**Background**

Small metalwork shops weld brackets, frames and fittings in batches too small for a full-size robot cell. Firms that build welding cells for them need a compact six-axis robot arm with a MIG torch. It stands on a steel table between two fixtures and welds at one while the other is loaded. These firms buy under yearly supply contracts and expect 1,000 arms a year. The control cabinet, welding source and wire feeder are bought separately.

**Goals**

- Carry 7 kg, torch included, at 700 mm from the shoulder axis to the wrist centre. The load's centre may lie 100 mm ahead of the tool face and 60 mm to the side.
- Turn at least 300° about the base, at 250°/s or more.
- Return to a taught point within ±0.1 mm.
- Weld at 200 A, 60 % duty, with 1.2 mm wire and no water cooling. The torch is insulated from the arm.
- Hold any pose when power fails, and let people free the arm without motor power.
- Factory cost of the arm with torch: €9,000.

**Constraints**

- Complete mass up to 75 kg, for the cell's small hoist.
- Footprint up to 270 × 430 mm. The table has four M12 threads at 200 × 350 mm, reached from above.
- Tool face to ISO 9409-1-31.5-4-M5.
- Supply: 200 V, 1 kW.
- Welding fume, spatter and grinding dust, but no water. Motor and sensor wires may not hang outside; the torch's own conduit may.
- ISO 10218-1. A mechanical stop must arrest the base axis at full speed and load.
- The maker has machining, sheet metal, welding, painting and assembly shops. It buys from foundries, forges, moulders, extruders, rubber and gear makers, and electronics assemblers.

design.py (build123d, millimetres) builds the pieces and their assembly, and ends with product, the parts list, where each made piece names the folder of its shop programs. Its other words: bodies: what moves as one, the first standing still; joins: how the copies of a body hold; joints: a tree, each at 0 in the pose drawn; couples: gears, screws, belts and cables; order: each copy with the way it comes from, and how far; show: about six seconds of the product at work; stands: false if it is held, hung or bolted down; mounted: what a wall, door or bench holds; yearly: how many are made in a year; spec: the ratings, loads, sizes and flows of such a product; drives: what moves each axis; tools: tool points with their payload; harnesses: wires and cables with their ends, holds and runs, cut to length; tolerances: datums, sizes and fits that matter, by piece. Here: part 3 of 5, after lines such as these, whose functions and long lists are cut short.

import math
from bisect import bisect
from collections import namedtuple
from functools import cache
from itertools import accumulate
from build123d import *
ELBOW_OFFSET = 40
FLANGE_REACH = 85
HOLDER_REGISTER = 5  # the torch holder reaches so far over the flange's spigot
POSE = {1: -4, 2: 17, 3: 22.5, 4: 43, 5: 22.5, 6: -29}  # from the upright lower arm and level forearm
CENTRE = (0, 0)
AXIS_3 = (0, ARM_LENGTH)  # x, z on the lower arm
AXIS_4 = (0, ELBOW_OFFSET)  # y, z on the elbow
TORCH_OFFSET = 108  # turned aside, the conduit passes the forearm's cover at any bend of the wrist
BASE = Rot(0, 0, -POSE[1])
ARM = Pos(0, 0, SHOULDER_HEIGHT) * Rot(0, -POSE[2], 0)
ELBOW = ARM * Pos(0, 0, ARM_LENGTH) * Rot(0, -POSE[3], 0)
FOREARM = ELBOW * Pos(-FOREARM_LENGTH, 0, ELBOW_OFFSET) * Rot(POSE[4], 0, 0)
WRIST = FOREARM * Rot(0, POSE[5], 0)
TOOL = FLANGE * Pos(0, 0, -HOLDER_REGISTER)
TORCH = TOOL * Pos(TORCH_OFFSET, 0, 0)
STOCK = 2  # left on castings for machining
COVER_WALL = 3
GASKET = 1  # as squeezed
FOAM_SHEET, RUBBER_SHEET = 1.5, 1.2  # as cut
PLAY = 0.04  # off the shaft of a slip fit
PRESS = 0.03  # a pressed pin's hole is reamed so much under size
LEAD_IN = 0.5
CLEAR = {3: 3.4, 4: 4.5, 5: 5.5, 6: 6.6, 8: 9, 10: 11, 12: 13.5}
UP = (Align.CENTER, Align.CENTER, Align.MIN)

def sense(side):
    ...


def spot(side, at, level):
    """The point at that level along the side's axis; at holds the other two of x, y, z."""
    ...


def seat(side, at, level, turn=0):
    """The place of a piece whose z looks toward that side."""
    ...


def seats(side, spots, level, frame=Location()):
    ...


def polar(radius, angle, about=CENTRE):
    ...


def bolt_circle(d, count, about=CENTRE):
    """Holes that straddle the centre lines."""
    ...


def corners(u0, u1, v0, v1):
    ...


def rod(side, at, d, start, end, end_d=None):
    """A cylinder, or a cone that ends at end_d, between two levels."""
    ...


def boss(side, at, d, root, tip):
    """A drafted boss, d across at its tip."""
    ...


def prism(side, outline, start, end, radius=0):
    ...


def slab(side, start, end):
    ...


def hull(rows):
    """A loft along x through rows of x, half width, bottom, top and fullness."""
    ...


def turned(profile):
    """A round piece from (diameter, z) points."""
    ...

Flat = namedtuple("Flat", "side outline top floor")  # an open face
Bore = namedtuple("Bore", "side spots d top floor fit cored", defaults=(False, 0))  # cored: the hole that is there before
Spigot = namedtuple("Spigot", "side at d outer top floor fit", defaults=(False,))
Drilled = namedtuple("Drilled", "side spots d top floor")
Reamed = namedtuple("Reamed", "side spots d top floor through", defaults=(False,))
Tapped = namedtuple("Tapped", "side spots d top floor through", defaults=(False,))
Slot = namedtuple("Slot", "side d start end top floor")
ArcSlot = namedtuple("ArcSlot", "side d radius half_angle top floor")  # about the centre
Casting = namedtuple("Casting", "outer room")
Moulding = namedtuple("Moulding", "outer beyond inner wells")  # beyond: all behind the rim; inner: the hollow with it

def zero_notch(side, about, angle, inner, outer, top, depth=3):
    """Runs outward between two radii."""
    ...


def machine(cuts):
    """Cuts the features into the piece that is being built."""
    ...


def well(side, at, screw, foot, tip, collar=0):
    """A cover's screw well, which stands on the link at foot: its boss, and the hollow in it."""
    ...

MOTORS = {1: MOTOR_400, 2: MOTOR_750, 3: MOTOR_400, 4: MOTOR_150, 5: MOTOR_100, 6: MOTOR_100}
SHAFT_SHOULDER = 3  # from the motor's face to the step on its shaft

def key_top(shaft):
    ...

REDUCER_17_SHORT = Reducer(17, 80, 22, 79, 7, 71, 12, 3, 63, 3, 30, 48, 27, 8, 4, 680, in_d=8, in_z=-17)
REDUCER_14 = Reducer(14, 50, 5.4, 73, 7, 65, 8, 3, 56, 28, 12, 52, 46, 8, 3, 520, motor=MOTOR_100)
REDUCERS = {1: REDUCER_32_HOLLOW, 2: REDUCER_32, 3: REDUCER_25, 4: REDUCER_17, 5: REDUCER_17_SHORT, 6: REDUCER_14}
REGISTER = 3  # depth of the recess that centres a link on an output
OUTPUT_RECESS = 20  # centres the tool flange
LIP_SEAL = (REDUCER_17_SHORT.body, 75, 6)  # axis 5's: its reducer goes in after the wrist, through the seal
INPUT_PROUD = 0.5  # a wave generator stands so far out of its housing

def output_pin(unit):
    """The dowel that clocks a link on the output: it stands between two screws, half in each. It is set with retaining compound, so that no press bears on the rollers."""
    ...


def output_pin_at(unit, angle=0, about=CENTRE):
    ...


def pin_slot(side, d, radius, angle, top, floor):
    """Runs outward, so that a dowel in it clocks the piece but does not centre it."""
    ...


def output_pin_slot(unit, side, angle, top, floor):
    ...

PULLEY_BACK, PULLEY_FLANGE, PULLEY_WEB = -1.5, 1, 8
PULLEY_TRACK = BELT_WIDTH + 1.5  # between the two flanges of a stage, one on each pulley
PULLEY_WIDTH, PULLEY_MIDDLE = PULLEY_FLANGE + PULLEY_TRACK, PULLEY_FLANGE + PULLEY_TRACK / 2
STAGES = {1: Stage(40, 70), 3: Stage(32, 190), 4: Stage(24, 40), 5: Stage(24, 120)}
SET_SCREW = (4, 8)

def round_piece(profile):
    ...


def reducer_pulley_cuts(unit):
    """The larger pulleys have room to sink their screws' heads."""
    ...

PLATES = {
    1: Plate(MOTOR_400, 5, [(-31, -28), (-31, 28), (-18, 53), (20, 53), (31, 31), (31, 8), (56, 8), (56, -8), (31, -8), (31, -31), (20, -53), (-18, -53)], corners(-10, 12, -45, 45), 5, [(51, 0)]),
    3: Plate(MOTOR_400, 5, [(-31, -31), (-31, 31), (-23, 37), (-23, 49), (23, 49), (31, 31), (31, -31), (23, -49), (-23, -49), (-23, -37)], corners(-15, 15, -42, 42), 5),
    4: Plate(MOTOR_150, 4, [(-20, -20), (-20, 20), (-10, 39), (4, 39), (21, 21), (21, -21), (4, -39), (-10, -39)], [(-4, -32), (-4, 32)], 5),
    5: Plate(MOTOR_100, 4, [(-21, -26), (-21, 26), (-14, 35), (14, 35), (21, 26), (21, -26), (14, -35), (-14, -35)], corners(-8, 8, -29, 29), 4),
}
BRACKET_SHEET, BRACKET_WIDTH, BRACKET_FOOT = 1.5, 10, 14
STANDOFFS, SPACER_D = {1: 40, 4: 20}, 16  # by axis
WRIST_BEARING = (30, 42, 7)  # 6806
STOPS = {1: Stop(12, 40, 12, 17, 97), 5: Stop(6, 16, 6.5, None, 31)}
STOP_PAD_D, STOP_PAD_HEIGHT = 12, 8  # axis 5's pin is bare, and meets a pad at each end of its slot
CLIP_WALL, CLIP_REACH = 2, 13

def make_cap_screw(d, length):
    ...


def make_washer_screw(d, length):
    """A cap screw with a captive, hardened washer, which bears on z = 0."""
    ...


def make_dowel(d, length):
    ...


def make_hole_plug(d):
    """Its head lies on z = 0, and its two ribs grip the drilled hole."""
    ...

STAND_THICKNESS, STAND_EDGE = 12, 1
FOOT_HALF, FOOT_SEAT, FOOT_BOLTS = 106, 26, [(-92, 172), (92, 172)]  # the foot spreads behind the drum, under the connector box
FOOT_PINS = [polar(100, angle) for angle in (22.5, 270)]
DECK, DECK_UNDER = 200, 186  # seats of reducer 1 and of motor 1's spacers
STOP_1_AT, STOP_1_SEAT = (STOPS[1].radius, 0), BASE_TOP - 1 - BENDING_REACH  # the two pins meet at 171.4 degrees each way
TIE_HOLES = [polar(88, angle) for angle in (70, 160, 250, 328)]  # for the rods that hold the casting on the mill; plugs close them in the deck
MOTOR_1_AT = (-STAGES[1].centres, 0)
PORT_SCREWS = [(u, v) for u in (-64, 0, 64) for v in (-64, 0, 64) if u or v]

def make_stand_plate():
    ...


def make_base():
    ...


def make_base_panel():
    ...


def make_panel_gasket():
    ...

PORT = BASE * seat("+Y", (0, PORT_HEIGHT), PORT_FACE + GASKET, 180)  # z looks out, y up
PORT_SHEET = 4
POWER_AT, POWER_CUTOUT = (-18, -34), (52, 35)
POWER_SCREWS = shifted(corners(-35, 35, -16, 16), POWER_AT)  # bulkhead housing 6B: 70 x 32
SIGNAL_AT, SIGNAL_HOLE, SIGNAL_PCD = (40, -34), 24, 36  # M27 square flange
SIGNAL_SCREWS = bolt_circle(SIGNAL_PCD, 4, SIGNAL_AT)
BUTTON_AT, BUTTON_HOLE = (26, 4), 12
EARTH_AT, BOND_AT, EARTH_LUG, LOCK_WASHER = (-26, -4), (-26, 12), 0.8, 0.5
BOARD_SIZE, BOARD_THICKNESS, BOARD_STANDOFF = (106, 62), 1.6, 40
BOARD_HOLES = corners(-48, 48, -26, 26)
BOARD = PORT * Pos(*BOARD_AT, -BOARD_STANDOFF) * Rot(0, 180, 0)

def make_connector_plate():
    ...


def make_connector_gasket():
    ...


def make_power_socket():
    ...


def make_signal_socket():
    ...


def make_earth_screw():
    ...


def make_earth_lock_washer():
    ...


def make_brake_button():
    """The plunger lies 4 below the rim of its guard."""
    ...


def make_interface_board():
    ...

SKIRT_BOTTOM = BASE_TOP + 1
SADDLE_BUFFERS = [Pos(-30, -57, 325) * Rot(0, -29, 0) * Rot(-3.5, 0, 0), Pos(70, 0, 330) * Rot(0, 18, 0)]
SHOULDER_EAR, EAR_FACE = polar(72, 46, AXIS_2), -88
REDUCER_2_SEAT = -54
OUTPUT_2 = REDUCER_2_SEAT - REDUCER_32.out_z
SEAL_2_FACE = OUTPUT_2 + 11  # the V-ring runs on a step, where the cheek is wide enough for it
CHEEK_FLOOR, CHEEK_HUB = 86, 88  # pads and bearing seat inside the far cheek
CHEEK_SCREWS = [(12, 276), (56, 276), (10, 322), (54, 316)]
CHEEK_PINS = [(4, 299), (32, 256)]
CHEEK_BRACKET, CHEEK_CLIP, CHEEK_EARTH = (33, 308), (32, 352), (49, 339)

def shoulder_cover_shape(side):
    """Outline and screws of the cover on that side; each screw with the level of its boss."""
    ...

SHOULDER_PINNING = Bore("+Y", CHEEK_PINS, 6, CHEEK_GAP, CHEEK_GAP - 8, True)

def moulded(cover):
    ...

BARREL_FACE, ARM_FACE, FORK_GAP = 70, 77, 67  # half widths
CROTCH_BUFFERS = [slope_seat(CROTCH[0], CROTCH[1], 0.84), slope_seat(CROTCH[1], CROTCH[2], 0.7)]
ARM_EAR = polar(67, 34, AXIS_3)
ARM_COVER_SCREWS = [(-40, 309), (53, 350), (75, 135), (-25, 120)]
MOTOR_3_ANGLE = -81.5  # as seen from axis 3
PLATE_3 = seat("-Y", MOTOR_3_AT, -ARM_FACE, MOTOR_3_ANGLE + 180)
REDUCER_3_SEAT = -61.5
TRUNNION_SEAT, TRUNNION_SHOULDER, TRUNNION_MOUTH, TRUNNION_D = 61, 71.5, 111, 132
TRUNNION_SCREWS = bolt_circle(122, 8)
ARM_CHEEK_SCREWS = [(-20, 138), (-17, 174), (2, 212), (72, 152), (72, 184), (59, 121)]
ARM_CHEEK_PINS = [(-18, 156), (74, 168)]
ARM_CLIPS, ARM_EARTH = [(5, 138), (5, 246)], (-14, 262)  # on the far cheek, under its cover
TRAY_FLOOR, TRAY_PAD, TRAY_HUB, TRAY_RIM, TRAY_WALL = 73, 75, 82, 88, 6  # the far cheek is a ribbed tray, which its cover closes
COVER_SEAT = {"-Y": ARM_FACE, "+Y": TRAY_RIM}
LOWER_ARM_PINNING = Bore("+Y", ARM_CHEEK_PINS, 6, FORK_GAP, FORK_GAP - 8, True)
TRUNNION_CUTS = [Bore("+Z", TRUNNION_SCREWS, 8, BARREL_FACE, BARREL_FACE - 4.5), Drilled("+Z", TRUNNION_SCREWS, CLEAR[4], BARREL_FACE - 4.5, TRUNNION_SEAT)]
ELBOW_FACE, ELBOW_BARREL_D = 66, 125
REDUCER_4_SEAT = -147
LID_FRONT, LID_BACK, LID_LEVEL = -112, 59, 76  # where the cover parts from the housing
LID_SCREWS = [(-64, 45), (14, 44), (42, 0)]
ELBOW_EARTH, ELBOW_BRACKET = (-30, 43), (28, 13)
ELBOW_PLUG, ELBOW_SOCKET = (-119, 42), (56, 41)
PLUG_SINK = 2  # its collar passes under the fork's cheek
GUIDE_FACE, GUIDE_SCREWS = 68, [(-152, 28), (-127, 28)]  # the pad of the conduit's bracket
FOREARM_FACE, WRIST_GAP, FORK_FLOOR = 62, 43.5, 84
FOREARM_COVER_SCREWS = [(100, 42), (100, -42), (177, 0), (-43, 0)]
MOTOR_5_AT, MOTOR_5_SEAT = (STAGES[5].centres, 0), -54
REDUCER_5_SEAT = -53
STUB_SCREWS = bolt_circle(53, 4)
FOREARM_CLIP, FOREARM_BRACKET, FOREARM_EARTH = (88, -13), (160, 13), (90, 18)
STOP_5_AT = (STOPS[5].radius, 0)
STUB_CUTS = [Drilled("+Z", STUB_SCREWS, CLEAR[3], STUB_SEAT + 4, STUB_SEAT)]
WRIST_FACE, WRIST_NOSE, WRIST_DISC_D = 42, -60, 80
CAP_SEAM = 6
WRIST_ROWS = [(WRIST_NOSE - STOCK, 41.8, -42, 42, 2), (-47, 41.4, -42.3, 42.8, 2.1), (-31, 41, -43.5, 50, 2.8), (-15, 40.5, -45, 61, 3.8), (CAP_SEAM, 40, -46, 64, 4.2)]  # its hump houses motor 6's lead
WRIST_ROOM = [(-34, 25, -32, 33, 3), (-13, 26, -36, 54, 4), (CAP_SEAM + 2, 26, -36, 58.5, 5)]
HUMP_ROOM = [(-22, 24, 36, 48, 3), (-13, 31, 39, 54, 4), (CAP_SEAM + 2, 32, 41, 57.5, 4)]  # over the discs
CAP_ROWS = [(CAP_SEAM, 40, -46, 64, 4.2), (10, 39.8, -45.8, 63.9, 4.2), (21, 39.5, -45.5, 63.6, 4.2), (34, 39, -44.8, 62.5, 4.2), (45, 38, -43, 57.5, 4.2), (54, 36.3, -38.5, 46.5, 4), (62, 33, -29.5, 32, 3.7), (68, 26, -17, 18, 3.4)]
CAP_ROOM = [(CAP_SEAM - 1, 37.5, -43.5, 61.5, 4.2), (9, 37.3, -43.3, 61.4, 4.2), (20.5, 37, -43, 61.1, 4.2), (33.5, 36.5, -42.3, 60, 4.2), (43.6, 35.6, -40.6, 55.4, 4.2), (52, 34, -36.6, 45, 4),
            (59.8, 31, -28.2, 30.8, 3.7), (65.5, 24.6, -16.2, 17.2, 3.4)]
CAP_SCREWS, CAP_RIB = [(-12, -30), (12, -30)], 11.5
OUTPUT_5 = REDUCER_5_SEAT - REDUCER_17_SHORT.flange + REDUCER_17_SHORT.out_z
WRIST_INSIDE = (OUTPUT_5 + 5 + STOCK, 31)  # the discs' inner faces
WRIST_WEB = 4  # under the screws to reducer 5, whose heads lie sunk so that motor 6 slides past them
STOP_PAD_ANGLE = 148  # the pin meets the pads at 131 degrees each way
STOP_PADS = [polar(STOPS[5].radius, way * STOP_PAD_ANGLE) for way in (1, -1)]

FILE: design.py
WRIST_CUTS = [
    Flat("-Y", corners(-42, 42, -42, 42), -WRIST_FACE - STOCK, -WRIST_FACE),
    Bore("-Y", [CENTRE], LIP_SEAL[1], -WRIST_FACE, LIP_SEAL[2] - WRIST_FACE, True, 66),
    Bore("-Y", [CENTRE], 70, LIP_SEAL[2] - WRIST_FACE, OUTPUT_5 - REGISTER),
    Bore("-Y", [CENTRE], REDUCER_17_SHORT.out_d, OUTPUT_5 - REGISTER, OUTPUT_5, True),
    Drilled("-Y", bolt_circle(REDUCER_17_SHORT.out_pcd, 8), CLEAR[4], OUTPUT_5, WRIST_INSIDE[0]),
    output_pin_slot(REDUCER_17_SHORT, "-Y", 0, OUTPUT_5, WRIST_INSIDE[0]),
    Flat("+Y", corners(-42, 42, -42, 42), WRIST_FACE + STOCK, WRIST_FACE),
    Bore("+Y", [CENTRE], WRIST_BEARING[1] - 0.03, WRIST_FACE, WRIST_FACE - WRIST_BEARING[2], True, 33),
    Bore("+Y", [CENTRE], 38, WRIST_FACE - WRIST_BEARING[2], WRIST_INSIDE[1] - 1, cored=33),
    Bore("+Y", [CENTRE], 37, WRIST_INSIDE[0], OUTPUT_5 + WRIST_WEB),
    Bore("+Y", STOP_PADS, STOP_PAD_D, WRIST_FACE, WRIST_FACE - STOP_PAD_HEIGHT),
    ArcSlot("+Y", STOPS[5].pin + 2, STOPS[5].radius, STOP_PAD_ANGLE, WRIST_FACE, WRIST_GAP - STOPS[5].reach - 1),
    Flat("-X", corners(-44, 44, -44, 44), WRIST_NOSE - STOCK, WRIST_NOSE),
    Bore("-X", [CENTRE], REDUCER_14.body, WRIST_NOSE, -44, True, 52),
    Bore("-X", [CENTRE], REDUCER_14.body, -44, -31, cored=52),
    Tapped("-X", bolt_circle(REDUCER_14.pcd, 8), 3, WRIST_NOSE, WRIST_NOSE + 11),
    zero_notch("-X", CENTRE, 0, WRIST_FACE - 1, WRIST_FACE + 3, WRIST_NOSE, 10),
]
NOSE_D, NOSE_TOP = 84, FLANGE_REACH + WRIST_NOSE - HOLDER_REGISTER - 0.5  # the ring shrouds the flange's screws, and runs close to the torch holder
NOSE_PROFILE = ([(NOSE_D, 0.3), (NOSE_D, NOSE_TOP)], [(REDUCER_14.od + 1, 0.3), (REDUCER_14.od, 0.8), (REDUCER_14.od, REDUCER_14.flange), (56, REDUCER_14.flange), (56, NOSE_TOP - LEAD_IN), (57, NOSE_TOP)])
NOSE_CUTS = [
    Bore("+Z", bolt_circle(REDUCER_14.pcd, 8), 6, NOSE_TOP, 10.5),
    Drilled("+Z", bolt_circle(REDUCER_14.pcd, 8), CLEAR[3], 10.5, REDUCER_14.flange),
    zero_notch("+Z", CENTRE, 180, 26, 34, NOSE_TOP, 7),
]
# ISO 9409-1-31.5-4-M5: spigot 40 h8, recess 20 H7, pin hole 5 H7; the face lies on z = 0
FLANGE_PCD, FLANGE_SPIGOT = 31.5, 40
FLANGE_PIN = [polar(FLANGE_PCD / 2, 0)]
FLANGE_BACK = REDUCER_14.out_z - WRIST_NOSE - FLANGE_REACH
FLANGE_STEP = FLANGE_BACK + 4  # the screws' heads on it leave 6 of the spigot free
FLANGE_PROFILE = (
    [(OUTPUT_RECESS - 1, FLANGE_BACK - 3), (OUTPUT_RECESS - PLAY, FLANGE_BACK - 2.5), (OUTPUT_RECESS - PLAY, FLANGE_BACK), (54, FLANGE_BACK), (54, FLANGE_STEP), (FLANGE_SPIGOT - PLAY / 2, FLANGE_STEP), (FLANGE_SPIGOT - PLAY / 2, -LEAD_IN), (FLANGE_SPIGOT - 1, 0)],
    [(12, FLANGE_BACK - 3), (12, -6), (20, -6), (20, -0.5), (21, 0)],
)
FLANGE_CUTS = [
    Drilled("+Z", bolt_circle(REDUCER_14.out_pcd, 8), CLEAR[3], FLANGE_STEP, FLANGE_BACK),
    Tapped("+Z", bolt_circle(FLANGE_PCD, 4), 5, 0, FLANGE_BACK, True),
    Reamed("+Z", FLANGE_PIN, 5, 0, -6),
    output_pin_slot(REDUCER_14, "-Z", 90, FLANGE_BACK, FLANGE_STEP),
    zero_notch("-Z", CENTRE, 270, 25, 30, FLANGE_BACK, FLANGE_STEP - FLANGE_BACK + 0.5),
]


def wrist_discs():
    return [boss("Y", CENTRE, WRIST_DISC_D, inside, way * (WRIST_FACE + STOCK)) for inside, way in zip(WRIST_INSIDE, (-1, 1))]


@cache
def wrist_casting():
    rough, (near, far) = WRIST_FACE + STOCK, WRIST_INSIDE
    with BuildPart() as outer:
        add(hull(WRIST_ROWS))
        add(wrist_discs())
        add(boss("Y", CENTRE, 69, -rough - 1, OUTPUT_5 - REGISTER - STOCK), mode=Mode.SUBTRACT)
    with BuildPart() as room:
        add(prism("X", corners(near, far, -37, 37), -36, 45, 18))
        add([Pos(0, (near + far) / 2, 0) * hull(WRIST_ROOM), hull(HUMP_ROOM)])
        add([prism("X", corners(y - 4.5, y + 4.5, -48, z + 5), -7, CAP_SEAM, 4) for y, z in CAP_SCREWS], mode=Mode.SUBTRACT)
        add([rod("X", CENTRE, 52, -68, -33), rod("Y", CENTRE, 33, far - 1, rough + 2)])
    return Casting(outer.part, room.part)


def make_wrist_body():
    with BuildPart() as wrist:
        add(wrist_casting().outer)
        add(wrist_casting().room, mode=Mode.SUBTRACT)
        machine(WRIST_CUTS)
        with Locations(seats("+X", CAP_SCREWS, CAP_SEAM)):
            Hole(1.5, 9)
    return wrist.part


def cap_seam(gap):
    """All that lies within the gap of the body's back and its discs. The notches lean 3 degrees, where the mould's halves shut on each other."""
    discs = [Pos(CAP_SEAM + 16, inside - way * (gap - 0.4), 0) * Rot(0, 0, 3 * way) * rod("Y", CENTRE, 2 * WRIST_DISC_D, 0, way * 30) & rod("Y", CENTRE, WRIST_DISC_D + 0.4 + 2 * gap, -55, 55)
             for inside, way in zip(WRIST_INSIDE, (-1, 1))]
    return slab("X", -100, CAP_SEAM + gap).fuse(*discs)


def cap_ribs(reach):
    """They run from the screws' bosses toward the wall, and stand on the body with them."""
    return [Solid.extrude_taper(Face(Wire.make_polygon([spot("X", at, CAP_SEAM) for at in corners(y - 0.5, y + 0.5, z - reach, z - 4.5)])), (48, 0, 0), -0.75) for y, z in CAP_SCREWS]


@cache
def wrist_cap_moulding():
    rim = CAP_SEAM + GASKET
    bosses, wells = zip(*(well("+X", at, 3, CAP_SEAM, 80) for at in CAP_SCREWS))
    beyond = cap_seam(GASKET).cut(*bosses).cut(*cap_ribs(CAP_RIB))
    gate_pad = prism("X", corners(-2, 2, CAP_ROWS[0][2] - 0.5, CAP_ROWS[0][2] + 1), rim, rim + 1.2)
    return Moulding(hull(CAP_ROWS) + gate_pad, beyond, hull(CAP_ROOM).cut(*bosses).cut(*cap_ribs(CAP_RIB + 3.5)) + beyond, wells)


def make_wrist_cap():
    return moulded(wrist_cap_moulding())


def make_wrist_gasket():
    with BuildPart() as gasket:
        add(hull(CAP_ROWS) & cap_seam(FOAM_SHEET))
        add([hull([(x, half - 1.5, low + 1.3, high - 1.3, full) for x, half, low, high, full in CAP_ROOM]), *wrist_discs()], mode=Mode.SUBTRACT)
    return gasket.part


def make_nose_ring():
    with BuildPart() as ring:
        add(round_piece(NOSE_PROFILE))
        machine(NOSE_CUTS)
    return ring.part


def make_tool_flange():
    with BuildPart() as flange:
        add(round_piece(FLANGE_PROFILE))
        machine(FLANGE_CUTS)
    return flange.part


# ---------------------------------------------------------------- torch holder; z runs out from the tool flange
ADAPTER_TOP, DISC_TOP, MOUNT_TOP = 15, 22, 72
DISC_D, SHANK_D, ADAPTER_BORE = NOSE_D, 30, 18
ADAPTER_PROFILE = (
    [(DISC_D, 0), (DISC_D, ADAPTER_TOP)],
    [(FLANGE_SPIGOT + 1, 0), (FLANGE_SPIGOT, LEAD_IN), (FLANGE_SPIGOT, HOLDER_REGISTER), (ADAPTER_BORE, HOLDER_REGISTER), (ADAPTER_BORE, ADAPTER_TOP - LEAD_IN), (ADAPTER_BORE + 1, ADAPTER_TOP)],
)
DISC_PROFILE = ([(ADAPTER_BORE - 1.1, ADAPTER_TOP - 3), (ADAPTER_BORE - 0.1, ADAPTER_TOP - 2.5), (ADAPTER_BORE - 0.1, ADAPTER_TOP), (DISC_D, ADAPTER_TOP),
                 (DISC_D, DISC_TOP), (SHANK_D - 0.2, DISC_TOP), (SHANK_D - 0.2, DISC_TOP + 2.5), (SHANK_D - 1.2, DISC_TOP + 3)], [])
# The laminate is only squeezed: the mount's screws pass it in bushes, and hold in the metal adapter. They are tightened after the pinch screws,
# to 3.3 N m: 2.8 kN each is 15 MPa on a bush and 3 MPa on the disc, and keeps the joint shut to 130 N m
MOUNT_SCREWS = [polar(32.5, angle) for angle in (60, 120, 240, 300)]
MOUNT_PIN, MOUNT_FLOOR = [(0, 36)], DISC_TOP + 13
INSULATOR_HOLE, INSULATOR_LENGTH, INSULATOR_FLANGE = 9, 18, 2
LARGE_WASHER = (6.4, 18, 1.6)  # ISO 7093 M6
ADAPTER_CUTS = [
    Bore("+Z", bolt_circle(FLANGE_PCD, 4), 10, ADAPTER_TOP, ADAPTER_TOP - 5.5),
    Drilled("+Z", bolt_circle(FLANGE_PCD, 4), CLEAR[5], ADAPTER_TOP - 5.5, HOLDER_REGISTER),
    Tapped("+Z", MOUNT_SCREWS, 6, ADAPTER_TOP, 0, True),
    pin_slot("+Z", 5, FLANGE_PCD / 2, 0, ADAPTER_TOP, HOLDER_REGISTER),
    Reamed("+Z", MOUNT_PIN, 6 - PRESS, ADAPTER_TOP, ADAPTER_TOP - 7),
]
DISC_CUTS = [Drilled("+Z", MOUNT_SCREWS, INSULATOR_HOLE, DISC_TOP, ADAPTER_TOP), Drilled("+Z", MOUNT_PIN, CLEAR[6], DISC_TOP, ADAPTER_TOP)]
MOUNT_D, MOUNT_LUG, LUG_WIDTH, SLIT = 88, 61, 26, 2
MOUNT_PINCH = [(-52, 35), (-52, 59)]
BAR_HALF, BAR_END, BAR_NOSE, BAR_EDGE = 22, 138, 18, 7
CLAMP_START, CLAMP_END, CLAMP_D, CLAMP_LUG, CLAMP_EDGE = 80, 136, 77, 54, 2
CLAMP_PINCH = [(44, (CLAMP_START + CLAMP_END) / 2)]
CLAMP_SCREWS = [(0, 90), (0, 112)]
CLAMP_PINS = [(-9, 101), (9, 101)]
CLAMP_FOOT = BAR_HALF - TORCH_OFFSET
BLEND = 11
GRIP_D = 62
SHANK_PIN = [(17.5, 13)]  # clocks the arm in the mount
BODY_PIN, BODY_PIN_REACH = [(0, CLAMP_START + 5)], 3  # clocks the torch in its clamp


def pinch_cuts(spots, flank):
    head = LUG_WIDTH / 2 - 5
    return [Bore("+X", spots, 11, flank, head), Drilled("+X", spots, CLEAR[6], head, 0), Tapped("+X", spots, 6, 0, 2 - flank, True)]


MOUNT_CUTS = [
    Bore("+Z", [CENTRE], SHANK_D, MOUNT_TOP, DISC_TOP - 1, True),
    Bore("+Z", MOUNT_SCREWS, LARGE_WASHER[1] + 2, MOUNT_TOP, MOUNT_FLOOR),
    Drilled("+Z", MOUNT_SCREWS, INSULATOR_HOLE, MOUNT_FLOOR, DISC_TOP),
    Reamed("+Z", SHANK_PIN, 5, MOUNT_TOP, MOUNT_TOP - 6),
    Bore("-Z", [polar(30, angle) for angle in (-20, 20, 160, 200)], 18, DISC_TOP, MOUNT_TOP - 10),  # for lightness
    Reamed("-Z", MOUNT_PIN, 6, DISC_TOP, DISC_TOP + 7),
    *pinch_cuts(MOUNT_PINCH, 19),
]
BAR_CUTS = [
    Spigot("-Z", CENTRE, SHANK_D - PLAY, 70, DISC_TOP + 8, MOUNT_TOP, True),
    Reamed("-Z", SHANK_PIN, 5, MOUNT_TOP, MOUNT_TOP + 6.5),
    Bore("-Z", [CENTRE], 22, DISC_TOP + 8, CLAMP_START),  # for lightness
    Reamed("+X", CLAMP_PINS, 6, BAR_HALF, BAR_HALF - 8),
    Bore("-X", CLAMP_SCREWS, 11, -BAR_HALF, BAR_HALF - 14),
    Drilled("-X", CLAMP_SCREWS, CLEAR[6], BAR_HALF - 14, BAR_HALF),
]
CLAMP_CUTS = [
    Bore("+Z", [CENTRE], GRIP_D, CLAMP_END, CLAMP_START - 1, True),
    Slot("-Z", 4, (3 - GRIP_D / 2, 0), (-GRIP_D / 2 - BODY_PIN_REACH - 0.5, 0), CLAMP_START, CLAMP_START + 8),
    Bore("-Z", [(-55, 3)], 24, CLAMP_START, CLAMP_END - 8),  # for lightness
    Tapped("-X", CLAMP_SCREWS, 6, CLAMP_FOOT, CLAMP_FOOT + 13),
    Reamed("-X", CLAMP_PINS, 6, CLAMP_FOOT, CLAMP_FOOT + 9),
    *pinch_cuts(CLAMP_PINCH, 24),
]


def make_flange_adapter():
    with BuildPart() as adapter:
        add(round_piece(ADAPTER_PROFILE))
        machine(ADAPTER_CUTS)
    return adapter.part


@cache
def make_insulating_bush():
    shank, flange = INSULATOR_HOLE - 0.5, LARGE_WASHER[1] + 1
    return turned([(6.4, -INSULATOR_LENGTH), (shank, -INSULATOR_LENGTH), (shank, 0), (flange, 0), (flange, INSULATOR_FLANGE), (6.4, INSULATOR_FLANGE)])


@cache
def make_plain_ring(bore, d, thickness):
    return turned(corners(bore, d, 0, thickness))


def make_insulating_disc():
    with BuildPart() as disc:
        add(round_piece(DISC_PROFILE))
        machine(DISC_CUTS)
    return disc.part


def mount_outline():
    """A disc with a square lug blended into it."""
    with BuildSketch() as outline:
        Circle(MOUNT_D / 2)
        Polygon(*corners(-LUG_WIDTH / 2, LUG_WIDTH / 2, -MOUNT_LUG, 0), align=None)
        fillet(outline.vertices().group_by(Axis.Y)[1], BLEND)
        fillet(outline.vertices().group_by(Axis.Y)[0], 3)
    return outline.sketch


def bar_outline():
    with BuildSketch() as outline:
        Rectangle(2 * BAR_HALF, 2 * BAR_HALF)
        chamfer(outline.vertices(), BAR_EDGE)
    return outline.sketch


def clamp_outline():
    """A ring on a foot; its flanks run straight up to the pinch screw's rounded crown."""
    radius, crown, foot = CLAMP_D / 2, LUG_WIDTH / 2 + 2, BAR_HALF - BAR_EDGE
    x, y = polar(radius, math.degrees(math.atan2(CLAMP_LUG, crown) - math.acos(radius / math.hypot(crown, CLAMP_LUG))))
    with BuildSketch() as outline:
        with BuildLine():
            Polyline((x, y), (crown, CLAMP_LUG), (-crown, CLAMP_LUG), (-x, y))
            ThreePointArc((-x, y), (0, -radius), (x, y))
        make_face()
        fillet(outline.vertices().group_by(Axis.Y)[-1], BLEND)
        Polygon(*corners(CLAMP_FOOT, 0, -foot, foot), align=None)
        fillet([outline.vertices().sort_by_distance((-radius, -foot))[0]], BLEND)
        Polygon((CLAMP_FOOT + 8, foot), (0, foot), (-crown, CLAMP_LUG - 12), align=None)  # a web on the far side
        fillet([outline.vertices().sort_by_distance(at)[0] for at in ((CLAMP_FOOT + 8, foot), (-24, 37))], BLEND)
    return outline.sketch


def make_torch_mount():
    with BuildPart() as mount:
        extrude(Pos(0, 0, DISC_TOP) * mount_outline(), MOUNT_TOP - DISC_TOP)
        add(prism("Z", corners(-SLIT / 2, SLIT / 2, -MOUNT_LUG, 0), DISC_TOP, MOUNT_TOP), mode=Mode.SUBTRACT)
        machine(MOUNT_CUTS)
    return mount.part


def make_torch_arm():
    with BuildPart() as bar:
        add(prism("Z", corners(-BAR_HALF, BAR_HALF, -BAR_HALF, BAR_HALF), DISC_TOP + 8, BAR_END))
        chamfer(bar.edges().group_by(Axis.Z)[-1].sort_by(Axis.Y)[0], BAR_NOSE)
        extrude(bar_outline(), BAR_END, mode=Mode.INTERSECT)
        machine(BAR_CUTS)
    return bar.part


def make_torch_clamp():
    with BuildPart() as clamp:
        extrude(Pos(0, 0, CLAMP_START) * clamp_outline(), CLAMP_END - CLAMP_START)
        chamfer(clamp.faces().filter_by(Axis.Z).edges(), CLAMP_EDGE)
        add(prism("Z", corners(-SLIT / 2, SLIT / 2, 0, CLAMP_LUG), CLAMP_START, CLAMP_END), mode=Mode.SUBTRACT)
        machine(CLAMP_CUTS)
    return clamp.part


# ---------------------------------------------------------------- MIG torch
TORCH_THREAD, NOZZLE_THREAD, NECK_THREAD, FINE_PITCH = 54, 28, 14, 1.5
CORE_D, NECK_D, NECK_WALL, JACKET_D, LINER_D = 32, 18, 3, 22, 4.5
BODY_FRONT, CORE_BACK, NECK_START = 214, 144, 184
# A gland in the body's waist grips the cable and both hoses, each in its own hole, so that no pull or twist reaches the core.
# Its nut lies ahead of the conduit's end, and takes a slotted socket
WAIST_THREAD, WAIST, GLAND_HEIGHT, LINES_D = 25, (62, 80), 30, 18
COLLAR_D, COLLAR_WIDTH = 44, 6  # of the neck, and of the core
BAND_GROOVE = (167, 174)
BODY_PROFILE = (
    [(52, 36), (TORCH_THREAD, 37), (TORCH_THREAD, 48), (51, 48), (51, 51), (64, 51), (65, 51.5), (65, CLAMP_START), (GRIP_D - PLAY, CLAMP_START), *corners(GRIP_D - PLAY, GRIP_D - 1.2, *BAND_GROOVE),
     (GRIP_D - PLAY, 198), (60, 199), (51, 199), (51, 202), (TORCH_THREAD, 202), (TORCH_THREAD, BODY_FRONT - 1), (52, BODY_FRONT)],
    [(42, 36), (42, WAIST[0]), (WAIST_THREAD, WAIST[0]), (WAIST_THREAD, WAIST[1]), (CORE_D, WAIST[1]), (CORE_D, BODY_FRONT - COLLAR_WIDTH), (COLLAR_D + 0.2, BODY_FRONT - COLLAR_WIDTH), (COLLAR_D + 0.2, BODY_FRONT)],
)
BAND_PROFILE = (
    [(67, 158), (69, 159), (69, 182), (67, 183)],
    [(GRIP_D + 1, 158), (GRIP_D, 159), (GRIP_D, BAND_GROOVE[0]), (GRIP_D - 1, BAND_GROOVE[0] + 2), (GRIP_D - 1, BAND_GROOVE[1] - 0.2), (GRIP_D, BAND_GROOVE[1] - 0.2), (GRIP_D, 183)],
)
# Current: cable, core, collar, neck, diffuser, tip. Gas: fitting, duct, chamber, round the liner, the diffuser's ports, nozzle. Wire: fitting, core, liner, tip.
# With the diffuser off, the liner pulls out of the neck by hand; with the neck off and the gland slack, the core slides out of the body on its cable.
NIPPLE_D, NIPPLE_START, CABLE_AT, GAS_AT, INDEX_RADIUS = 6, 160, (-10, 0), (9.5, 0), 19
NIPPLE_GROOVE = (4.3, NIPPLE_START + 5)  # its diameter and its middle
NECK_TURN = 229  # about the torch's axis
NECK_INDEX = [(0, INDEX_RADIUS)]
BODY_CUTS = [
    Reamed("+Z", [polar(INDEX_RADIUS, NECK_TURN + 90)], 3, BODY_FRONT - COLLAR_WIDTH, BODY_FRONT - 12.5),
    Reamed("-X", BODY_PIN, 4, -GRIP_D / 2, 8 - BODY_PIN_REACH - GRIP_D / 2),
]
GLAND_D, GLAND_WIDTH, O_RING_CORD = NECK_D + 3.2, 2.6, 2
CORE_PROFILE = ([(CORE_D - 1, CORE_BACK), (CORE_D - PLAY, CORE_BACK + 1), (CORE_D - PLAY, BODY_FRONT - COLLAR_WIDTH), (COLLAR_D, BODY_FRONT - COLLAR_WIDTH), (COLLAR_D, BODY_FRONT)], [])
CORE_CUTS = [
    Bore("+Z", [CENTRE], GLAND_D, BODY_FRONT, BODY_FRONT - GLAND_WIDTH, True),
    Bore("+Z", [CENTRE], NECK_D + 0.15, BODY_FRONT - GLAND_WIDTH, NECK_START - 12),
    Reamed("+Z", [CENTRE], NIPPLE_D, NECK_START - 12, NIPPLE_START),
    Reamed("+Z", NECK_INDEX, 3, BODY_FRONT, BODY_FRONT - COLLAR_WIDTH, True),
    Bore("-Z", [CABLE_AT], 8.5, CORE_BACK, CORE_BACK + 22),
    Bore("-Z", [GAS_AT], 4, CORE_BACK, NECK_START - 6),
    Drilled("-Z", [CENTRE], 3, CORE_BACK, NIPPLE_START),
    Tapped("-Z", [GAS_AT, CENTRE], 5, CORE_BACK, CORE_BACK + 7),
]
COLLAR_PROFILE = ([(COLLAR_D, BODY_FRONT), (COLLAR_D, BODY_FRONT + COLLAR_WIDTH)], [(NECK_D + 0.1, BODY_FRONT), (NECK_D + 0.1, BODY_FRONT + COLLAR_WIDTH)])
COLLAR_CUTS = [Drilled("+Z", NECK_INDEX, 3.1, BODY_FRONT + COLLAR_WIDTH, BODY_FRONT)]
NUT_PROFILE = (
    [(66, 200), (68, 201), (68, 224), (64, 226), (32, 226), (32, 238), (29, 240)],
    [(TORCH_THREAD, 200), (TORCH_THREAD, 216), (55, 216), (55, BODY_FRONT + COLLAR_WIDTH), (JACKET_D + 2, BODY_FRONT + COLLAR_WIDTH), (JACKET_D + 2, 240)],
)
CUFF_BORE = round(TORCH_THREAD - 1.08 * FINE_PITCH, 2)  # the thread's core
CUFF_PROFILE = ([(60, 15), (64, 17), (64, 50), (62, 51)], [(48, 15), (43.4, 19), (43.4, 23.8), (CUFF_BORE, 23.8), (CUFF_BORE, 31), (55, 31), (55, 35), (TORCH_THREAD, 35), (TORCH_THREAD, 51)])
# The slit ring is opened over the conduit, its three ribs lie in the corrugation, and the cuff shuts it in, free to swivel.
CONDUIT_CREST, CONDUIT_ROOT = 42.4, 39
GRIP_RING_PROFILE = ([(52, 24), (52, 36)], [(CONDUIT_ROOT, 24), *corners(CONDUIT_ROOT, CONDUIT_CREST, 26, 29), *corners(CONDUIT_ROOT, CONDUIT_CREST, 31, 34), (CONDUIT_ROOT, 36)])
RING_SLIT = 3
Flutes = namedtuple("Flutes", "count d width start end")  # grip flutes, open at start
NUT_FLUTES = Flutes(18, 69, 6, 226, 209)
CUFF_FLUTES = Flutes(16, 66, 6, 15, 44)
NUT_CUTS = [Tapped("+X", [(0, 205)], 3, 34, 26, True)]
NUT_TURN = 60
NECK_STRAIGHT, NECK_RADIUS, NECK_ANGLE, NECK_END, NECK_TAPPED = 100, 130, 22, 24, 18
NECK_KNEE = Pos(NECK_RADIUS, 0, NECK_START + NECK_STRAIGHT) * Rot(0, NECK_ANGLE, 0) * Pos(-NECK_RADIUS, 0, 0)
NECK = TORCH * Rot(0, 0, NECK_TURN)
SEAT_LENGTH = 28
NOZZLE = NECK * NECK_KNEE * Pos(0, 0, NECK_END + SEAT_LENGTH)  # z = 0 at the front of the nozzle's seat
BUSH_D, BUSH_FLANGE_D, BUSH_FLANGE, BUSH_LENGTH = 19, 24, 3, 8
# The diffuser's collar is tightened on the neck's end with 15 N m: thread and collar carry the current, metal on metal.
# Ahead of the collar a wave spring holds bushes and seat against a circlip, and takes up their growth with heat.
DIFFUSER_COLLAR = 3 - SEAT_LENGTH
WAVE_SPRING, WAVE_FREE = (15, 21, 3), 4.1  # bore, outside and fitted height; free height
CIRCLIP_GROOVE = (13.4, 1.1)  # DIN 471 14 x 1
SEAT_BACK = DIFFUSER_COLLAR + WAVE_SPRING[2] + BUSH_FLANGE
SEAT_PROFILE = (  # dead metal: it rides on two ceramic bushes
    [(28, -33), (36, -27), *corners(36, 34.5, -25, -24), *corners(36, 34.5, -21, -20), (36, -14), (34, -12), (25.6, -12), (25.6, -9), (NOZZLE_THREAD, -9), (NOZZLE_THREAD, -1), (26, 0)],
    [(BUSH_FLANGE_D + 0.5, -33), (BUSH_FLANGE_D + 0.5, SEAT_BACK), (BUSH_D + 0.2, SEAT_BACK), (BUSH_D + 0.2, 0)],
)
NOZZLE_PROFILE = (
    [(33, -12), (34, -11), (34, 20), (32, 22), (31, 46), (20, 62)],
    [(NOZZLE_THREAD, -12), (NOZZLE_THREAD, 1), (29, 1), (29, 5), (25, 5), (25, 44), (16, 56), (16, 62)],
)
DIFFUSER_THREAD = (-SEAT_LENGTH - 15.5, -SEAT_LENGTH - 3)
DIFFUSER_PROFILE = (
    [(12, DIFFUSER_THREAD[0]), (NECK_THREAD, DIFFUSER_THREAD[0] + 1), *corners(NECK_THREAD, 12, DIFFUSER_THREAD[1], -SEAT_LENGTH)[:3], (WAVE_SPRING[1], -SEAT_LENGTH), (WAVE_SPRING[1], DIFFUSER_COLLAR),
     (14, DIFFUSER_COLLAR), *corners(14, CIRCLIP_GROOVE[0], BUSH_FLANGE + 1 - CIRCLIP_GROOVE[1], BUSH_FLANGE + 1), (14, 40)],
    [(7.5, DIFFUSER_THREAD[0]), (7.5, 20), (6, 20), (6, 40)],
)
DIFFUSER_CUTS = [Drilled("+X", [(0, 11), (0, 16)], 2.5, 7, -7)]
DIFFUSER_FLATS = (12, 33)  # across, and their start
TIP_PROFILE = ([(5, 32), (6, 32.5), (6, 38), (4.6, 38), (4.6, 40), (8, 40), (8, 54), (5, 60)], [(1.4, 32), (1.4, 60)])  # contact tip M6 x 28 for 1.2 wire


def flutes(grip):
    return [rod("Z", at, grip.width, grip.start, grip.end) for at in bolt_circle(grip.d, grip.count)]


def make_torch_body():
    with BuildPart() as body:
        add(round_piece(BODY_PROFILE))
        machine(BODY_CUTS)
    return body.part


def slit_ring(profile):
    with BuildPart() as ring:
        add(round_piece(profile))
        add(prism("Z", corners(-RING_SLIT / 2, RING_SLIT / 2, 0, 50), profile[0][0][1], profile[0][-1][1]), mode=Mode.SUBTRACT)
    return ring.part


def make_torch_band():  # its slit lies on the far side
    return slit_ring(BAND_PROFILE)


def make_conduit_grip_ring():
    return slit_ring(GRIP_RING_PROFILE)


def make_torch_core():
    with BuildPart() as core:
        add(round_piece(CORE_PROFILE))
        machine(CORE_CUTS)
    return core.part


def make_neck_collar():
    with BuildPart() as collar:
        add(round_piece(COLLAR_PROFILE))
        machine(COLLAR_CUTS)
    return collar.part


def make_o_ring(bore, cord):
    with BuildPart() as ring:
        Torus((bore + cord) / 2, cord / 2)
    return ring.part


def make_push_in_fitting(hose):
    """Its collet bites the hose; the sleeve at its mouth frees it."""
    return turned([(2.5, -4), (5, -4), (5, 0), (hose + 4, 0), (hose + 4, 13), (hose + 1.5, 13), (hose + 1.5, 14), (hose + 3.5, 14), (hose + 3.5, 15), (hose, 15), (hose, 2), (2.5, 2)])


def make_cable_gland():
    with BuildPart() as gland:
        with BuildSketch(Plane.XY.offset(1), Plane.XY.offset(12)):
            RegularPolygon(15, 6, major_radius=False)
        extrude(amount=6)
        with BuildSketch(Plane.XY.offset(18)):
            RegularPolygon(15, 6, major_radius=False)
        extrude(amount=6)
        add(turned([(0, -9), (WAIST_THREAD, -9), (WAIST_THREAD, 0), (29, 0), (29, 2), (26, 2), (26, 23), (29, 23), (29, 26), (23, GLAND_HEIGHT), (0, GLAND_HEIGHT)]))
        Hole(LINES_D / 2)
        add(rod("Z", CENTRE, 20, -9, GLAND_HEIGHT - 12), mode=Mode.SUBTRACT)
    return gland.part


def make_cable_terminal():
    return turned([(0, -22), (8.4, -22), (8.4, 0.5), (10.8, 2), (10.8, 18), (0, 18)])


def make_thumb_screw():
    return turned([(0, -8), (3, -8), (3, 0), (6, 0), (6, 5), (12, 5), (12, 7.2), (11.4, 7.5), (0, 7.5)])


def make_neck_nut():
    with BuildPart() as nut:
        add(round_piece(NUT_PROFILE))
        add(flutes(NUT_FLUTES), mode=Mode.SUBTRACT)
        machine(NUT_CUTS)
    return nut.part


def make_conduit_cuff():
    with BuildPart() as cuff:
        add(round_piece(CUFF_PROFILE))
        add(flutes(CUFF_FLUTES), mode=Mode.SUBTRACT)
    return cuff.part


def bent_tube(d, bore, start, end):
    with BuildPart() as tube:
        with BuildLine() as path:
            straight = Line((0, 0, start), (0, 0, NECK_START + NECK_STRAIGHT))
            TangentArc(straight @ 1, NECK_KNEE.position, tangent=(0, 0, 1))
            Line(NECK_KNEE.position, (NECK_KNEE * Pos(0, 0, end)).position)
        with BuildSketch(Plane.XY.offset(start)):
            Circle(d / 2)
            Circle(bore / 2, mode=Mode.SUBTRACT)
        sweep(path=path.line)
    return tube.part


def make_swan_neck():
    with BuildPart() as neck:
        add(bent_tube(NECK_D, NECK_D - 2 * NECK_WALL, NECK_START, NECK_END))
        add(NECK_KNEE * rod("Z", CENTRE, NECK_THREAD, NECK_END - NECK_TAPPED, NECK_END + 1), mode=Mode.SUBTRACT)
        add(NECK_KNEE * rod("Z", CENTRE, NECK_THREAD - FINE_PITCH, NECK_END - NECK_TAPPED - 5, NECK_END), mode=Mode.SUBTRACT)
    return neck.part


def make_neck_jacket():
    return bent_tube(JACKET_D, NECK_D - 0.5, BODY_FRONT + COLLAR_WIDTH, NECK_END)


def make_wire_liner():
    slip, (groove, middle), front = NIPPLE_D - 0.1, NIPPLE_GROOVE, NIPPLE_START + 12
    with BuildPart() as liner:
        add(turned([(3.5, NIPPLE_START), (slip - 1, NIPPLE_START), (slip, NIPPLE_START + 1), *corners(slip, groove, middle - 0.7, middle + 0.7), (slip, front), (2, front), (2, NIPPLE_START + 3)]))
        add(bent_tube(LINER_D, 2, front, NECK_END + SEAT_LENGTH + TIP_PROFILE[0][0][1]))
    return liner.part


@cache
def make_ceramic_bush():
    bore = NECK_THREAD + 0.2
    return turned([(bore, -BUSH_LENGTH), (BUSH_D - 1, -BUSH_LENGTH), (BUSH_D, LEAD_IN - BUSH_LENGTH), (BUSH_D, 0), (BUSH_FLANGE_D, 0), (BUSH_FLANGE_D, BUSH_FLANGE), (bore, BUSH_FLANGE)])


def make_circlip():
    bore = CIRCLIP_GROOVE[0]
    with BuildPart() as clip:
        with BuildSketch():
            with Locations((0, -0.4)):
                Circle(bore / 2 + 1.7)
            with Locations([(way * 2.4, bore / 2 + 1.4) for way in (1, -1)]):
                Circle(1.8)
                Circle(0.85, mode=Mode.SUBTRACT)
            Circle(bore / 2, mode=Mode.SUBTRACT)
            Polygon(*corners(-0.8, 0.8, 0, bore), align=None, mode=Mode.SUBTRACT)
        extrude(amount=1)
    return clip.part


def make_nozzle_seat():
    return round_piece(SEAT_PROFILE)


def make_gas_nozzle():
    return round_piece(NOZZLE_PROFILE)


def make_gas_diffuser():
    with BuildPart() as diffuser:
        add(round_piece(DIFFUSER_PROFILE))
        with Locations([(0, side * DIFFUSER_FLATS[0], DIFFUSER_FLATS[1]) for side in (1, -1)]):
            Box(20, DIFFUSER_FLATS[0], 10, align=UP, mode=Mode.SUBTRACT)
        machine(DIFFUSER_CUTS)
    return diffuser.part


def make_contact_tip():
    return round_piece(TIP_PROFILE)


# ---------------------------------------------------------------- guide of the torch's conduit, behind the elbow
GUIDE_SHEET, GUIDE_STRIP, GUIDE_HOLE, GUIDE_RIM = 5, 30, 80, 8
GUIDE_FOOT = Pos(-161, GUIDE_FACE, 28) * Rot(-90, 0, 0)
# Each flat, and the bend after it. The strip keeps close behind the lower arm's cheek, so that the conduit finds no corner to hang on.
GUIDE_LEGS = [(41, 90), (38, -70), (160, 115)]
GUIDE_EYE = (54, -35)  # on the last flat
GUIDE_BORE = GUIDE_HOLE - 6
GUIDE_PROFILE = (
    [(GUIDE_HOLE - 2, -9), (GUIDE_HOLE + 0.8, -3), (GUIDE_HOLE + 0.8, -0.2), (GUIDE_HOLE - 0.3, -0.2), (GUIDE_HOLE - 0.3, GUIDE_SHEET), (GUIDE_HOLE + 8, GUIDE_SHEET), (GUIDE_HOLE + 8, 10), (GUIDE_HOLE + 6, 11)],
    [(GUIDE_BORE + flare, z) for flare, z in ((2, -9), (0.5, -7), (0, -3), (0, 5), (2, 9), (7, 11))],
)


def bend_axis(flat, angle):
    return Pos(flat, 0, 2 * GUIDE_SHEET if angle > 0 else -GUIDE_SHEET)


GUIDE_FLATS = list(accumulate(GUIDE_LEGS, lambda at, leg: at * bend_axis(*leg) * Rot(0, -leg[1], 0) * bend_axis(0, leg[1]).inverse(), initial=GUIDE_FOOT))


def eye_outline():
    """The bracket's last flat: it widens from the strip to the eye."""
    radius, roots = GUIDE_HOLE / 2 + GUIDE_RIM, {side: Vector(0, side * GUIDE_STRIP / 2) for side in (1, -1)}

    def tangent(side):
        reach = roots[side] - Vector(GUIDE_EYE)
        return Vector(GUIDE_EYE) + (reach.normalized() * radius).rotate(Axis.Z, -side * math.degrees(math.acos(radius / reach.length)))

    with BuildSketch() as eye:
        Polygon(roots[1], roots[-1], tangent(-1), tangent(1), align=None)
        with Locations(GUIDE_EYE):
            Circle(radius)
            Circle(GUIDE_HOLE / 2, mode=Mode.SUBTRACT)
    return eye.sketch


def make_conduit_bracket():
    with BuildPart() as bracket:
        for at, (flat, angle) in zip(GUIDE_FLATS, GUIDE_LEGS):
            section = at * Pos(flat, 0, GUIDE_SHEET / 2) * Rot(0, 90, 0) * Face.make_rect(GUIDE_SHEET, GUIDE_STRIP)
            extrude(section, -flat)
            revolve(section, Axis(at * bend_axis(flat, angle) * Rot(math.copysign(90, angle), 0, 0)), abs(angle))
        extrude(GUIDE_FLATS[-1] * eye_outline(), GUIDE_SHEET)
        add([rod("Y", at, CLEAR[6], GUIDE_FACE, GUIDE_FACE + GUIDE_SHEET) for at in GUIDE_SCREWS], mode=Mode.SUBTRACT)
    return bracket.part


def make_conduit_guide():
    return slit_ring(GUIDE_PROFILE)


# ---------------------------------------------------------------- where the drives sit
LINKS = ["base", "shoulder", "lower arm", "elbow", "forearm", "wrist", "tool"]

REDUCER_AT = {
    1: BASE * seat("+Z", CENTRE, DECK),
    2: ARM * seat("-Y", CENTRE, REDUCER_2_SEAT),
    3: ARM * seat("+Y", AXIS_3, REDUCER_3_SEAT),
    4: ELBOW * seat("-X", AXIS_4, REDUCER_4_SEAT),
    5: FOREARM * seat("+Y", CENTRE, REDUCER_5_SEAT - REDUCER_17_SHORT.flange),
    6: WRIST * seat("-X", CENTRE, WRIST_NOSE),
}
CARRIER = {1: "base", 2: "lower arm", 3: "lower arm", 4: "elbow", 5: "forearm", 6: "wrist"}  # of motor and reducer
DRIVEN = {1: "shoulder", 2: "shoulder", 3: "elbow", 4: "forearm", 5: "wrist", 6: "tool"}  # on the output
PLATE_AT = {
    1: BASE * seat("+Z", MOTOR_1_AT, DECK_UNDER - STANDOFFS[1] - PLATES[1].thickness),
    3: ARM * PLATE_3,
    4: ELBOW * seat("-X", (0, ELBOW_OFFSET + STAGES[4].centres), LID_FRONT + STANDOFFS[4] + PLATES[4].thickness, 90),
    5: FOREARM * seat("-Y", MOTOR_5_AT, MOTOR_5_SEAT, 180),
}
HUNG = (1, 4)  # these plates stand on spacers, and their motors face the reducer's back
SHAFT_AT = {k: PLATE_AT.get(k, REDUCER_AT[k] * Pos(0, 0, -REDUCERS[k].depth)) for k in MOTORS}
MOTOR_AT = {k: SHAFT_AT[k] * Rot(0, 0, turn) for k, turn in zip(MOTORS, (0, 0, 180, -90, 180, -90))}
INPUT_AT = {**REDUCER_AT, 3: REDUCER_AT[3] * Rot(0, 0, -MOTOR_3_ANGLE)}
OUTPUT_AT = {k: REDUCER_AT[k] * Rot(0, 0, hand * POSE[k]) for k, hand in zip(REDUCERS, (1, -1, -1, -1, 1, 1))}
OUTPUT_PIN_AT = {k: OUTPUT_AT[k] * Pos(*output_pin_at(unit), unit.out_z - output_pin(unit)[1] / 2) for k, unit in REDUCERS.items()}
SEAL_AT = {k: REDUCER_AT[k] * Pos(0, 0, REDUCERS[k].out_z - (SEAL_2_FACE - OUTPUT_2 if k == 2 else REGISTER)) for k in range(1, 5)}
OVER = Rot(180, 0, 0)
INPUT_5_HUB = 2.5  # reducer 5's pulley stands on the wave generator, flange outward; the hollow pulleys lie on their flanges
DRIVEN_PULLEY_AT = {k: INPUT_AT[k] * (Pos(0, 0, -REDUCERS[k].depth - INPUT_PROUD - INPUT_5_HUB - PULLEY_WIDTH) if k == 5 else Pos(0, 0, REDUCERS[k].in_z) * OVER) for k in STAGES}
BELT_LEVELS = {k: round((PLATE_AT[k].inverse() * DRIVEN_PULLEY_AT[k] * Pos(0, 0, PULLEY_MIDDLE)).position.Z, 3) for k in STAGES}  # above the motor's face
BELT_AT = {k: PLATE_AT[k] * Pos(0, 0, level) for k, level in BELT_LEVELS.items()}
MOTOR_PULLEY_AT = {k: BELT_AT[k] * (OVER if k == 3 else Rot()) * Pos(0, 0, -PULLEY_MIDDLE) for k in STAGES}
HUBS = {k: level - PULLEY_TRACK / 2 - SHAFT_SHOULDER if k == 3 else SHAFT_SHOULDER - (level - PULLEY_MIDDLE + PULLEY_BACK) for k, level in BELT_LEVELS.items()}
BRACKET_AT = [PLATE_AT[1] * seat("+Z", PLATES[1].tapped[0], -BRACKET_SHEET), seat("+Y", CHEEK_BRACKET, CHEEK_FLOOR, 90),
              FOREARM * seat("+Y", FOREARM_BRACKET, FOREARM_FACE, 90), ELBOW * seat("+Z", ELBOW_BRACKET, LID_LEVEL, -90)]
BRACKETS = {1: "Long harness bracket-1", 2: "Harness bracket-1", 3: "Harness bracket-2", 4: "Harness bracket-3"}
CLIPS = [(10, seat("+Y", CHEEK_CLIP, CHEEK_FLOOR, 170)), (10, ARM * seat("+Y", ARM_CLIPS[0], ARM_FACE)), (8, ARM * seat("+Y", ARM_CLIPS[1], ARM_FACE)), (5, FOREARM * seat("+Y", FOREARM_CLIP, FOREARM_FACE, -90))]
PLUG_AT = [seat("-Y", SHOULDER_EAR, EAR_FACE), ARM * seat("-Y", ARM_EAR, -ARM_FACE), ELBOW * seat("-Y", ELBOW_PLUG, PLUG_SINK - ELBOW_FACE)]
TRUNNION_BEARING_AT, ELBOW_BEARING_AT = ARM * seat("+Y", CENTRE, TRUNNION_SHOULDER), ARM * seat("+Y", AXIS_3, FORK_GAP)
BENDING_PIN_AT = BASE * seat("+Z", STOP_1_AT, STOP_1_SEAT)
STOP_AT = {  # where each hardened pin leaves its casting
    1: [seat("-Z", (-STOPS[1].radius, 0), SKIRT_BOTTOM)],
    5: [FOREARM * seat("-Y", STOP_5_AT, WRIST_GAP)],
}
BUFFER_AT = [*SADDLE_BUFFERS, *(ARM * at for at in CROTCH_BUFFERS)]
CLAMP_DOWEL_AT, DIAMOND_AT = seats("+X", CLAMP_PINS, BAR_HALF - 8, TOOL)
DOWEL_AT = [*seats("+Z", FOOT_PINS, STAND_THICKNESS - 6, BASE), *seats("+Y", CHEEK_PINS, SHOULDER_PINNING.floor), *seats("+Y", ARM_CHEEK_PINS, LOWER_ARM_PINNING.floor, ARM), CLAMP_DOWEL_AT]
EARTH_LUGS = {  # the wire leaves along x
    "earth": PORT * seat("-Z", EARTH_AT, 0),
    "bond": PORT * seat("-Z", BOND_AT, 0),
    "shoulder earth": seat("+Y", CHEEK_EARTH, CHEEK_FLOOR, 150),
    "arm earth": ARM * seat("+Y", ARM_EARTH, ARM_FACE, 90),
    "elbow earth": ELBOW * seat("+Z", ELBOW_EARTH, LID_LEVEL, -25),
    "forearm earth": FOREARM * seat("+Y", FOREARM_EARTH, FOREARM_FACE),
}
EARTH_POINTS = [at * Pos(0, 0, EARTH_LUG) for at in EARTH_LUGS.values()]
ALONG_Y = seat("+Y", CENTRE, 0)
GUIDE = ELBOW * GUIDE_FLATS[-1] * Pos(GUIDE_EYE)
NUT = TORCH * Rot(0, 0, NUT_TURN)


def set_screw_at(pulley, shaft):
    return pulley * seat("+X", (0, PULLEY_MIDDLE), key_top(shaft) + SET_SCREW[1])


def stop_pins(*axes):
    return [at * Pos(0, 0, STOPS[k].reach - STOPS[k].length) * make_dowel(STOPS[k].pin, STOPS[k].length) for k in axes for at in STOP_AT[k]]


# ---------------------------------------------------------------- cap screws: what they hold, thread, length, places
# Class 12.9 at the reducers, tightened as 10.9; every screw and set screw goes in with thread lock, but for the earth screws, which have lock washers.
SCREWS = {}
ON_WASHERS = [f"output {k}" for k in range(1, 6)]  # these bear on cast aluminium
for k, length, grip, out_length in ((1, 20, 10, 20), (2, 20, 7, 20), (3, 20, 9, 16), (4, 16, 7, 12), (5, 16, WRIST_WEB, 12), (6, 20, 4, 10)):
    unit, motor = REDUCERS[k], MOTORS[k]
    side, level = {5: ("-Z", 0), 6: ("+Z", NOSE_CUTS[0].floor)}.get(k, ("+Z", unit.flange))
    SCREWS[f"reducer {k}"] = unit.screw, length, seats(side, bolt_circle(unit.pcd, unit.count), level, REDUCER_AT[k])
    SCREWS[f"output {k}"] = unit.out_screw, out_length, seats("+Z", bolt_circle(unit.out_pcd, unit.out_count), unit.out_z + grip, OUTPUT_AT[k])
    length = motor.flange + PLATES[k].thickness if k in PLATES else 2 * motor.screw + 4
    SCREWS[f"motor {k}"] = motor.screw, length, seats("-Z", bolt_circle(motor.pcd, 4), -motor.flange, SHAFT_AT[k])
    if k in PLATES:
        side, level = ("-Z", 0) if k in HUNG else ("+Z", PLATES[k].thickness)
        SCREWS[f"plate {k}"] = PLATES[k].screw, STANDOFFS[k] + 15 if k in HUNG else 2 * PLATES[k].screw + 2, seats(side, PLATES[k].slots, level, PLATE_AT[k])
    if unit.bore:
        web = reducer_pulley_cuts(unit)[-1].top
        SCREWS[f"pulley {k}"] = 3, math.ceil(web) + 4, seats("+Z", bolt_circle(unit.in_pcd, 6), web, DRIVEN_PULLEY_AT[k])
for side in ("-Y", "+Y"):
    s = sense(side)
    SCREWS[f"shoulder cover {side}"] = 4, 10, [seat(side, at, foot + s * COVER_WALL) for at, foot in shoulder_cover_shape(side)[1]]
    SCREWS[f"arm cover {side}"] = 4, 10, seats(side, ARM_COVER_SCREWS, s * (COVER_SEAT[side] + GASKET + COVER_WALL), ARM)
    SCREWS[f"forearm cover {side}"] = 3, 10, seats(side, FOREARM_COVER_SCREWS, s * (FOREARM_FACE + GASKET + COVER_WALL), FOREARM)
SCREWS |= {f"bracket {k}": (4, 6 if k == 1 else 8, [at * (OVER if k == 1 else Pos(0, 0, BRACKET_SHEET))]) for k, at in enumerate(BRACKET_AT, 1)}  # the first from below, away from the pulley
SCREWS |= {f"clip {k}": (4, 8, [at * Pos(0, 0, CLIP_WALL - 0.4)]) for k, (d, at) in enumerate(CLIPS, 1)}
SCREWS |= {
    "foot": (10, 25, seats("+Z", FOOT_BOLTS, FOOT_SEAT, BASE)),
    "port": (4, 10, seats("+Z", PORT_SCREWS, PORT_SHEET, PORT)),
    "power socket": (4, 8, seats("+Z", POWER_SCREWS, PORT_SHEET + 4, PORT)),
    "signal socket": (3, 6, seats("+Z", SIGNAL_SCREWS, PORT_SHEET + 3, PORT)),
    "board": (3, 6, seats("+Z", BOARD_HOLES, BOARD_THICKNESS, BOARD)),
    "shoulder cheek": (6, 25, seats("+Y", CHEEK_SCREWS, CHEEK_FLOOR)),
    "trunnion": (4, 12, seats("+Y", TRUNNION_SCREWS, TRUNNION_CUTS[0].floor, ARM)),
    "arm cheek": (5, 16, seats("+Y", ARM_CHEEK_SCREWS, TRAY_PAD, ARM)),
    "elbow cover": (4, 10, seats("+Z", LID_SCREWS, LID_LEVEL + GASKET + COVER_WALL, ELBOW)),
    "conduit bracket": (6, 16, seats("+Y", GUIDE_SCREWS, GUIDE_FACE + GUIDE_SHEET, ELBOW)),
    "stub": (3, 10, seats("+Y", STUB_SCREWS, STUB_CUTS[0].top, FOREARM)),
    "wrist cap": (3, 10, seats("+X", CAP_SCREWS, CAP_SEAM + COVER_WALL, WRIST)),
    "adapter": (5, 12, seats("+Z", ADAPTER_CUTS[0].spots, ADAPTER_CUTS[0].floor, TOOL)),
    "mount": (6, 35, seats("+Z", MOUNT_SCREWS, MOUNT_FLOOR + INSULATOR_FLANGE + LARGE_WASHER[2], TOOL)),
    "mount pinch": (6, 20, seats("+X", MOUNT_PINCH, LUG_WIDTH / 2 - 5, TOOL)),
    "clamp": (6, 25, seats("-X", CLAMP_SCREWS, BAR_CUTS[-1].top, TOOL)),
    "clamp pinch": (6, 20, seats("+X", CLAMP_PINCH, LUG_WIDTH / 2 - 5, TORCH)),
}


def screw_kind(job):
    return *SCREWS[job][:2], job in ON_WASHERS


def cap_screws(d, length, washer=False):
    make = make_washer_screw if washer else make_cap_screw
    return [at * make(d, length) for job in SCREWS if screw_kind(job) == (d, length, washer) for at in SCREWS[job][2]]


if __name__ == "__main__":
    assembly = Compound(children=[
        BASE * make_stand_plate(),  # Stand plate-1
        BASE * make_base(),  # Base-1
        BASE * make_base_panel(),  # Base panel-1
        BASE * make_panel_gasket(),  # Panel gasket-1
        *[at * make_hole_plug(CLEAR[6]) for at in seats("+Z", TIE_HOLES, DECK + STOCK, BASE)],  # Hole plug
        PORT * make_connector_plate(),  # Connector plate-1
        PORT * Pos(0, 0, -GASKET) * make_connector_gasket(),  # Connector gasket-1
        PORT * Pos(*POWER_AT, PORT_SHEET) * make_power_socket(),  # Power socket-1
        PORT * Pos(*SIGNAL_AT, PORT_SHEET) * make_signal_socket(),  # Signal socket-1
        PORT * Pos(*BUTTON_AT, PORT_SHEET) * make_brake_button(),  # Brake release button-1
        *[at * make_earth_lock_washer() for at in EARTH_POINTS],  # Earth lock washer
        *[at * Pos(0, 0, LOCK_WASHER) * make_earth_screw() for at in EARTH_POINTS],  # Earth screw
        BOARD * make_interface_board(),  # Interface board-1
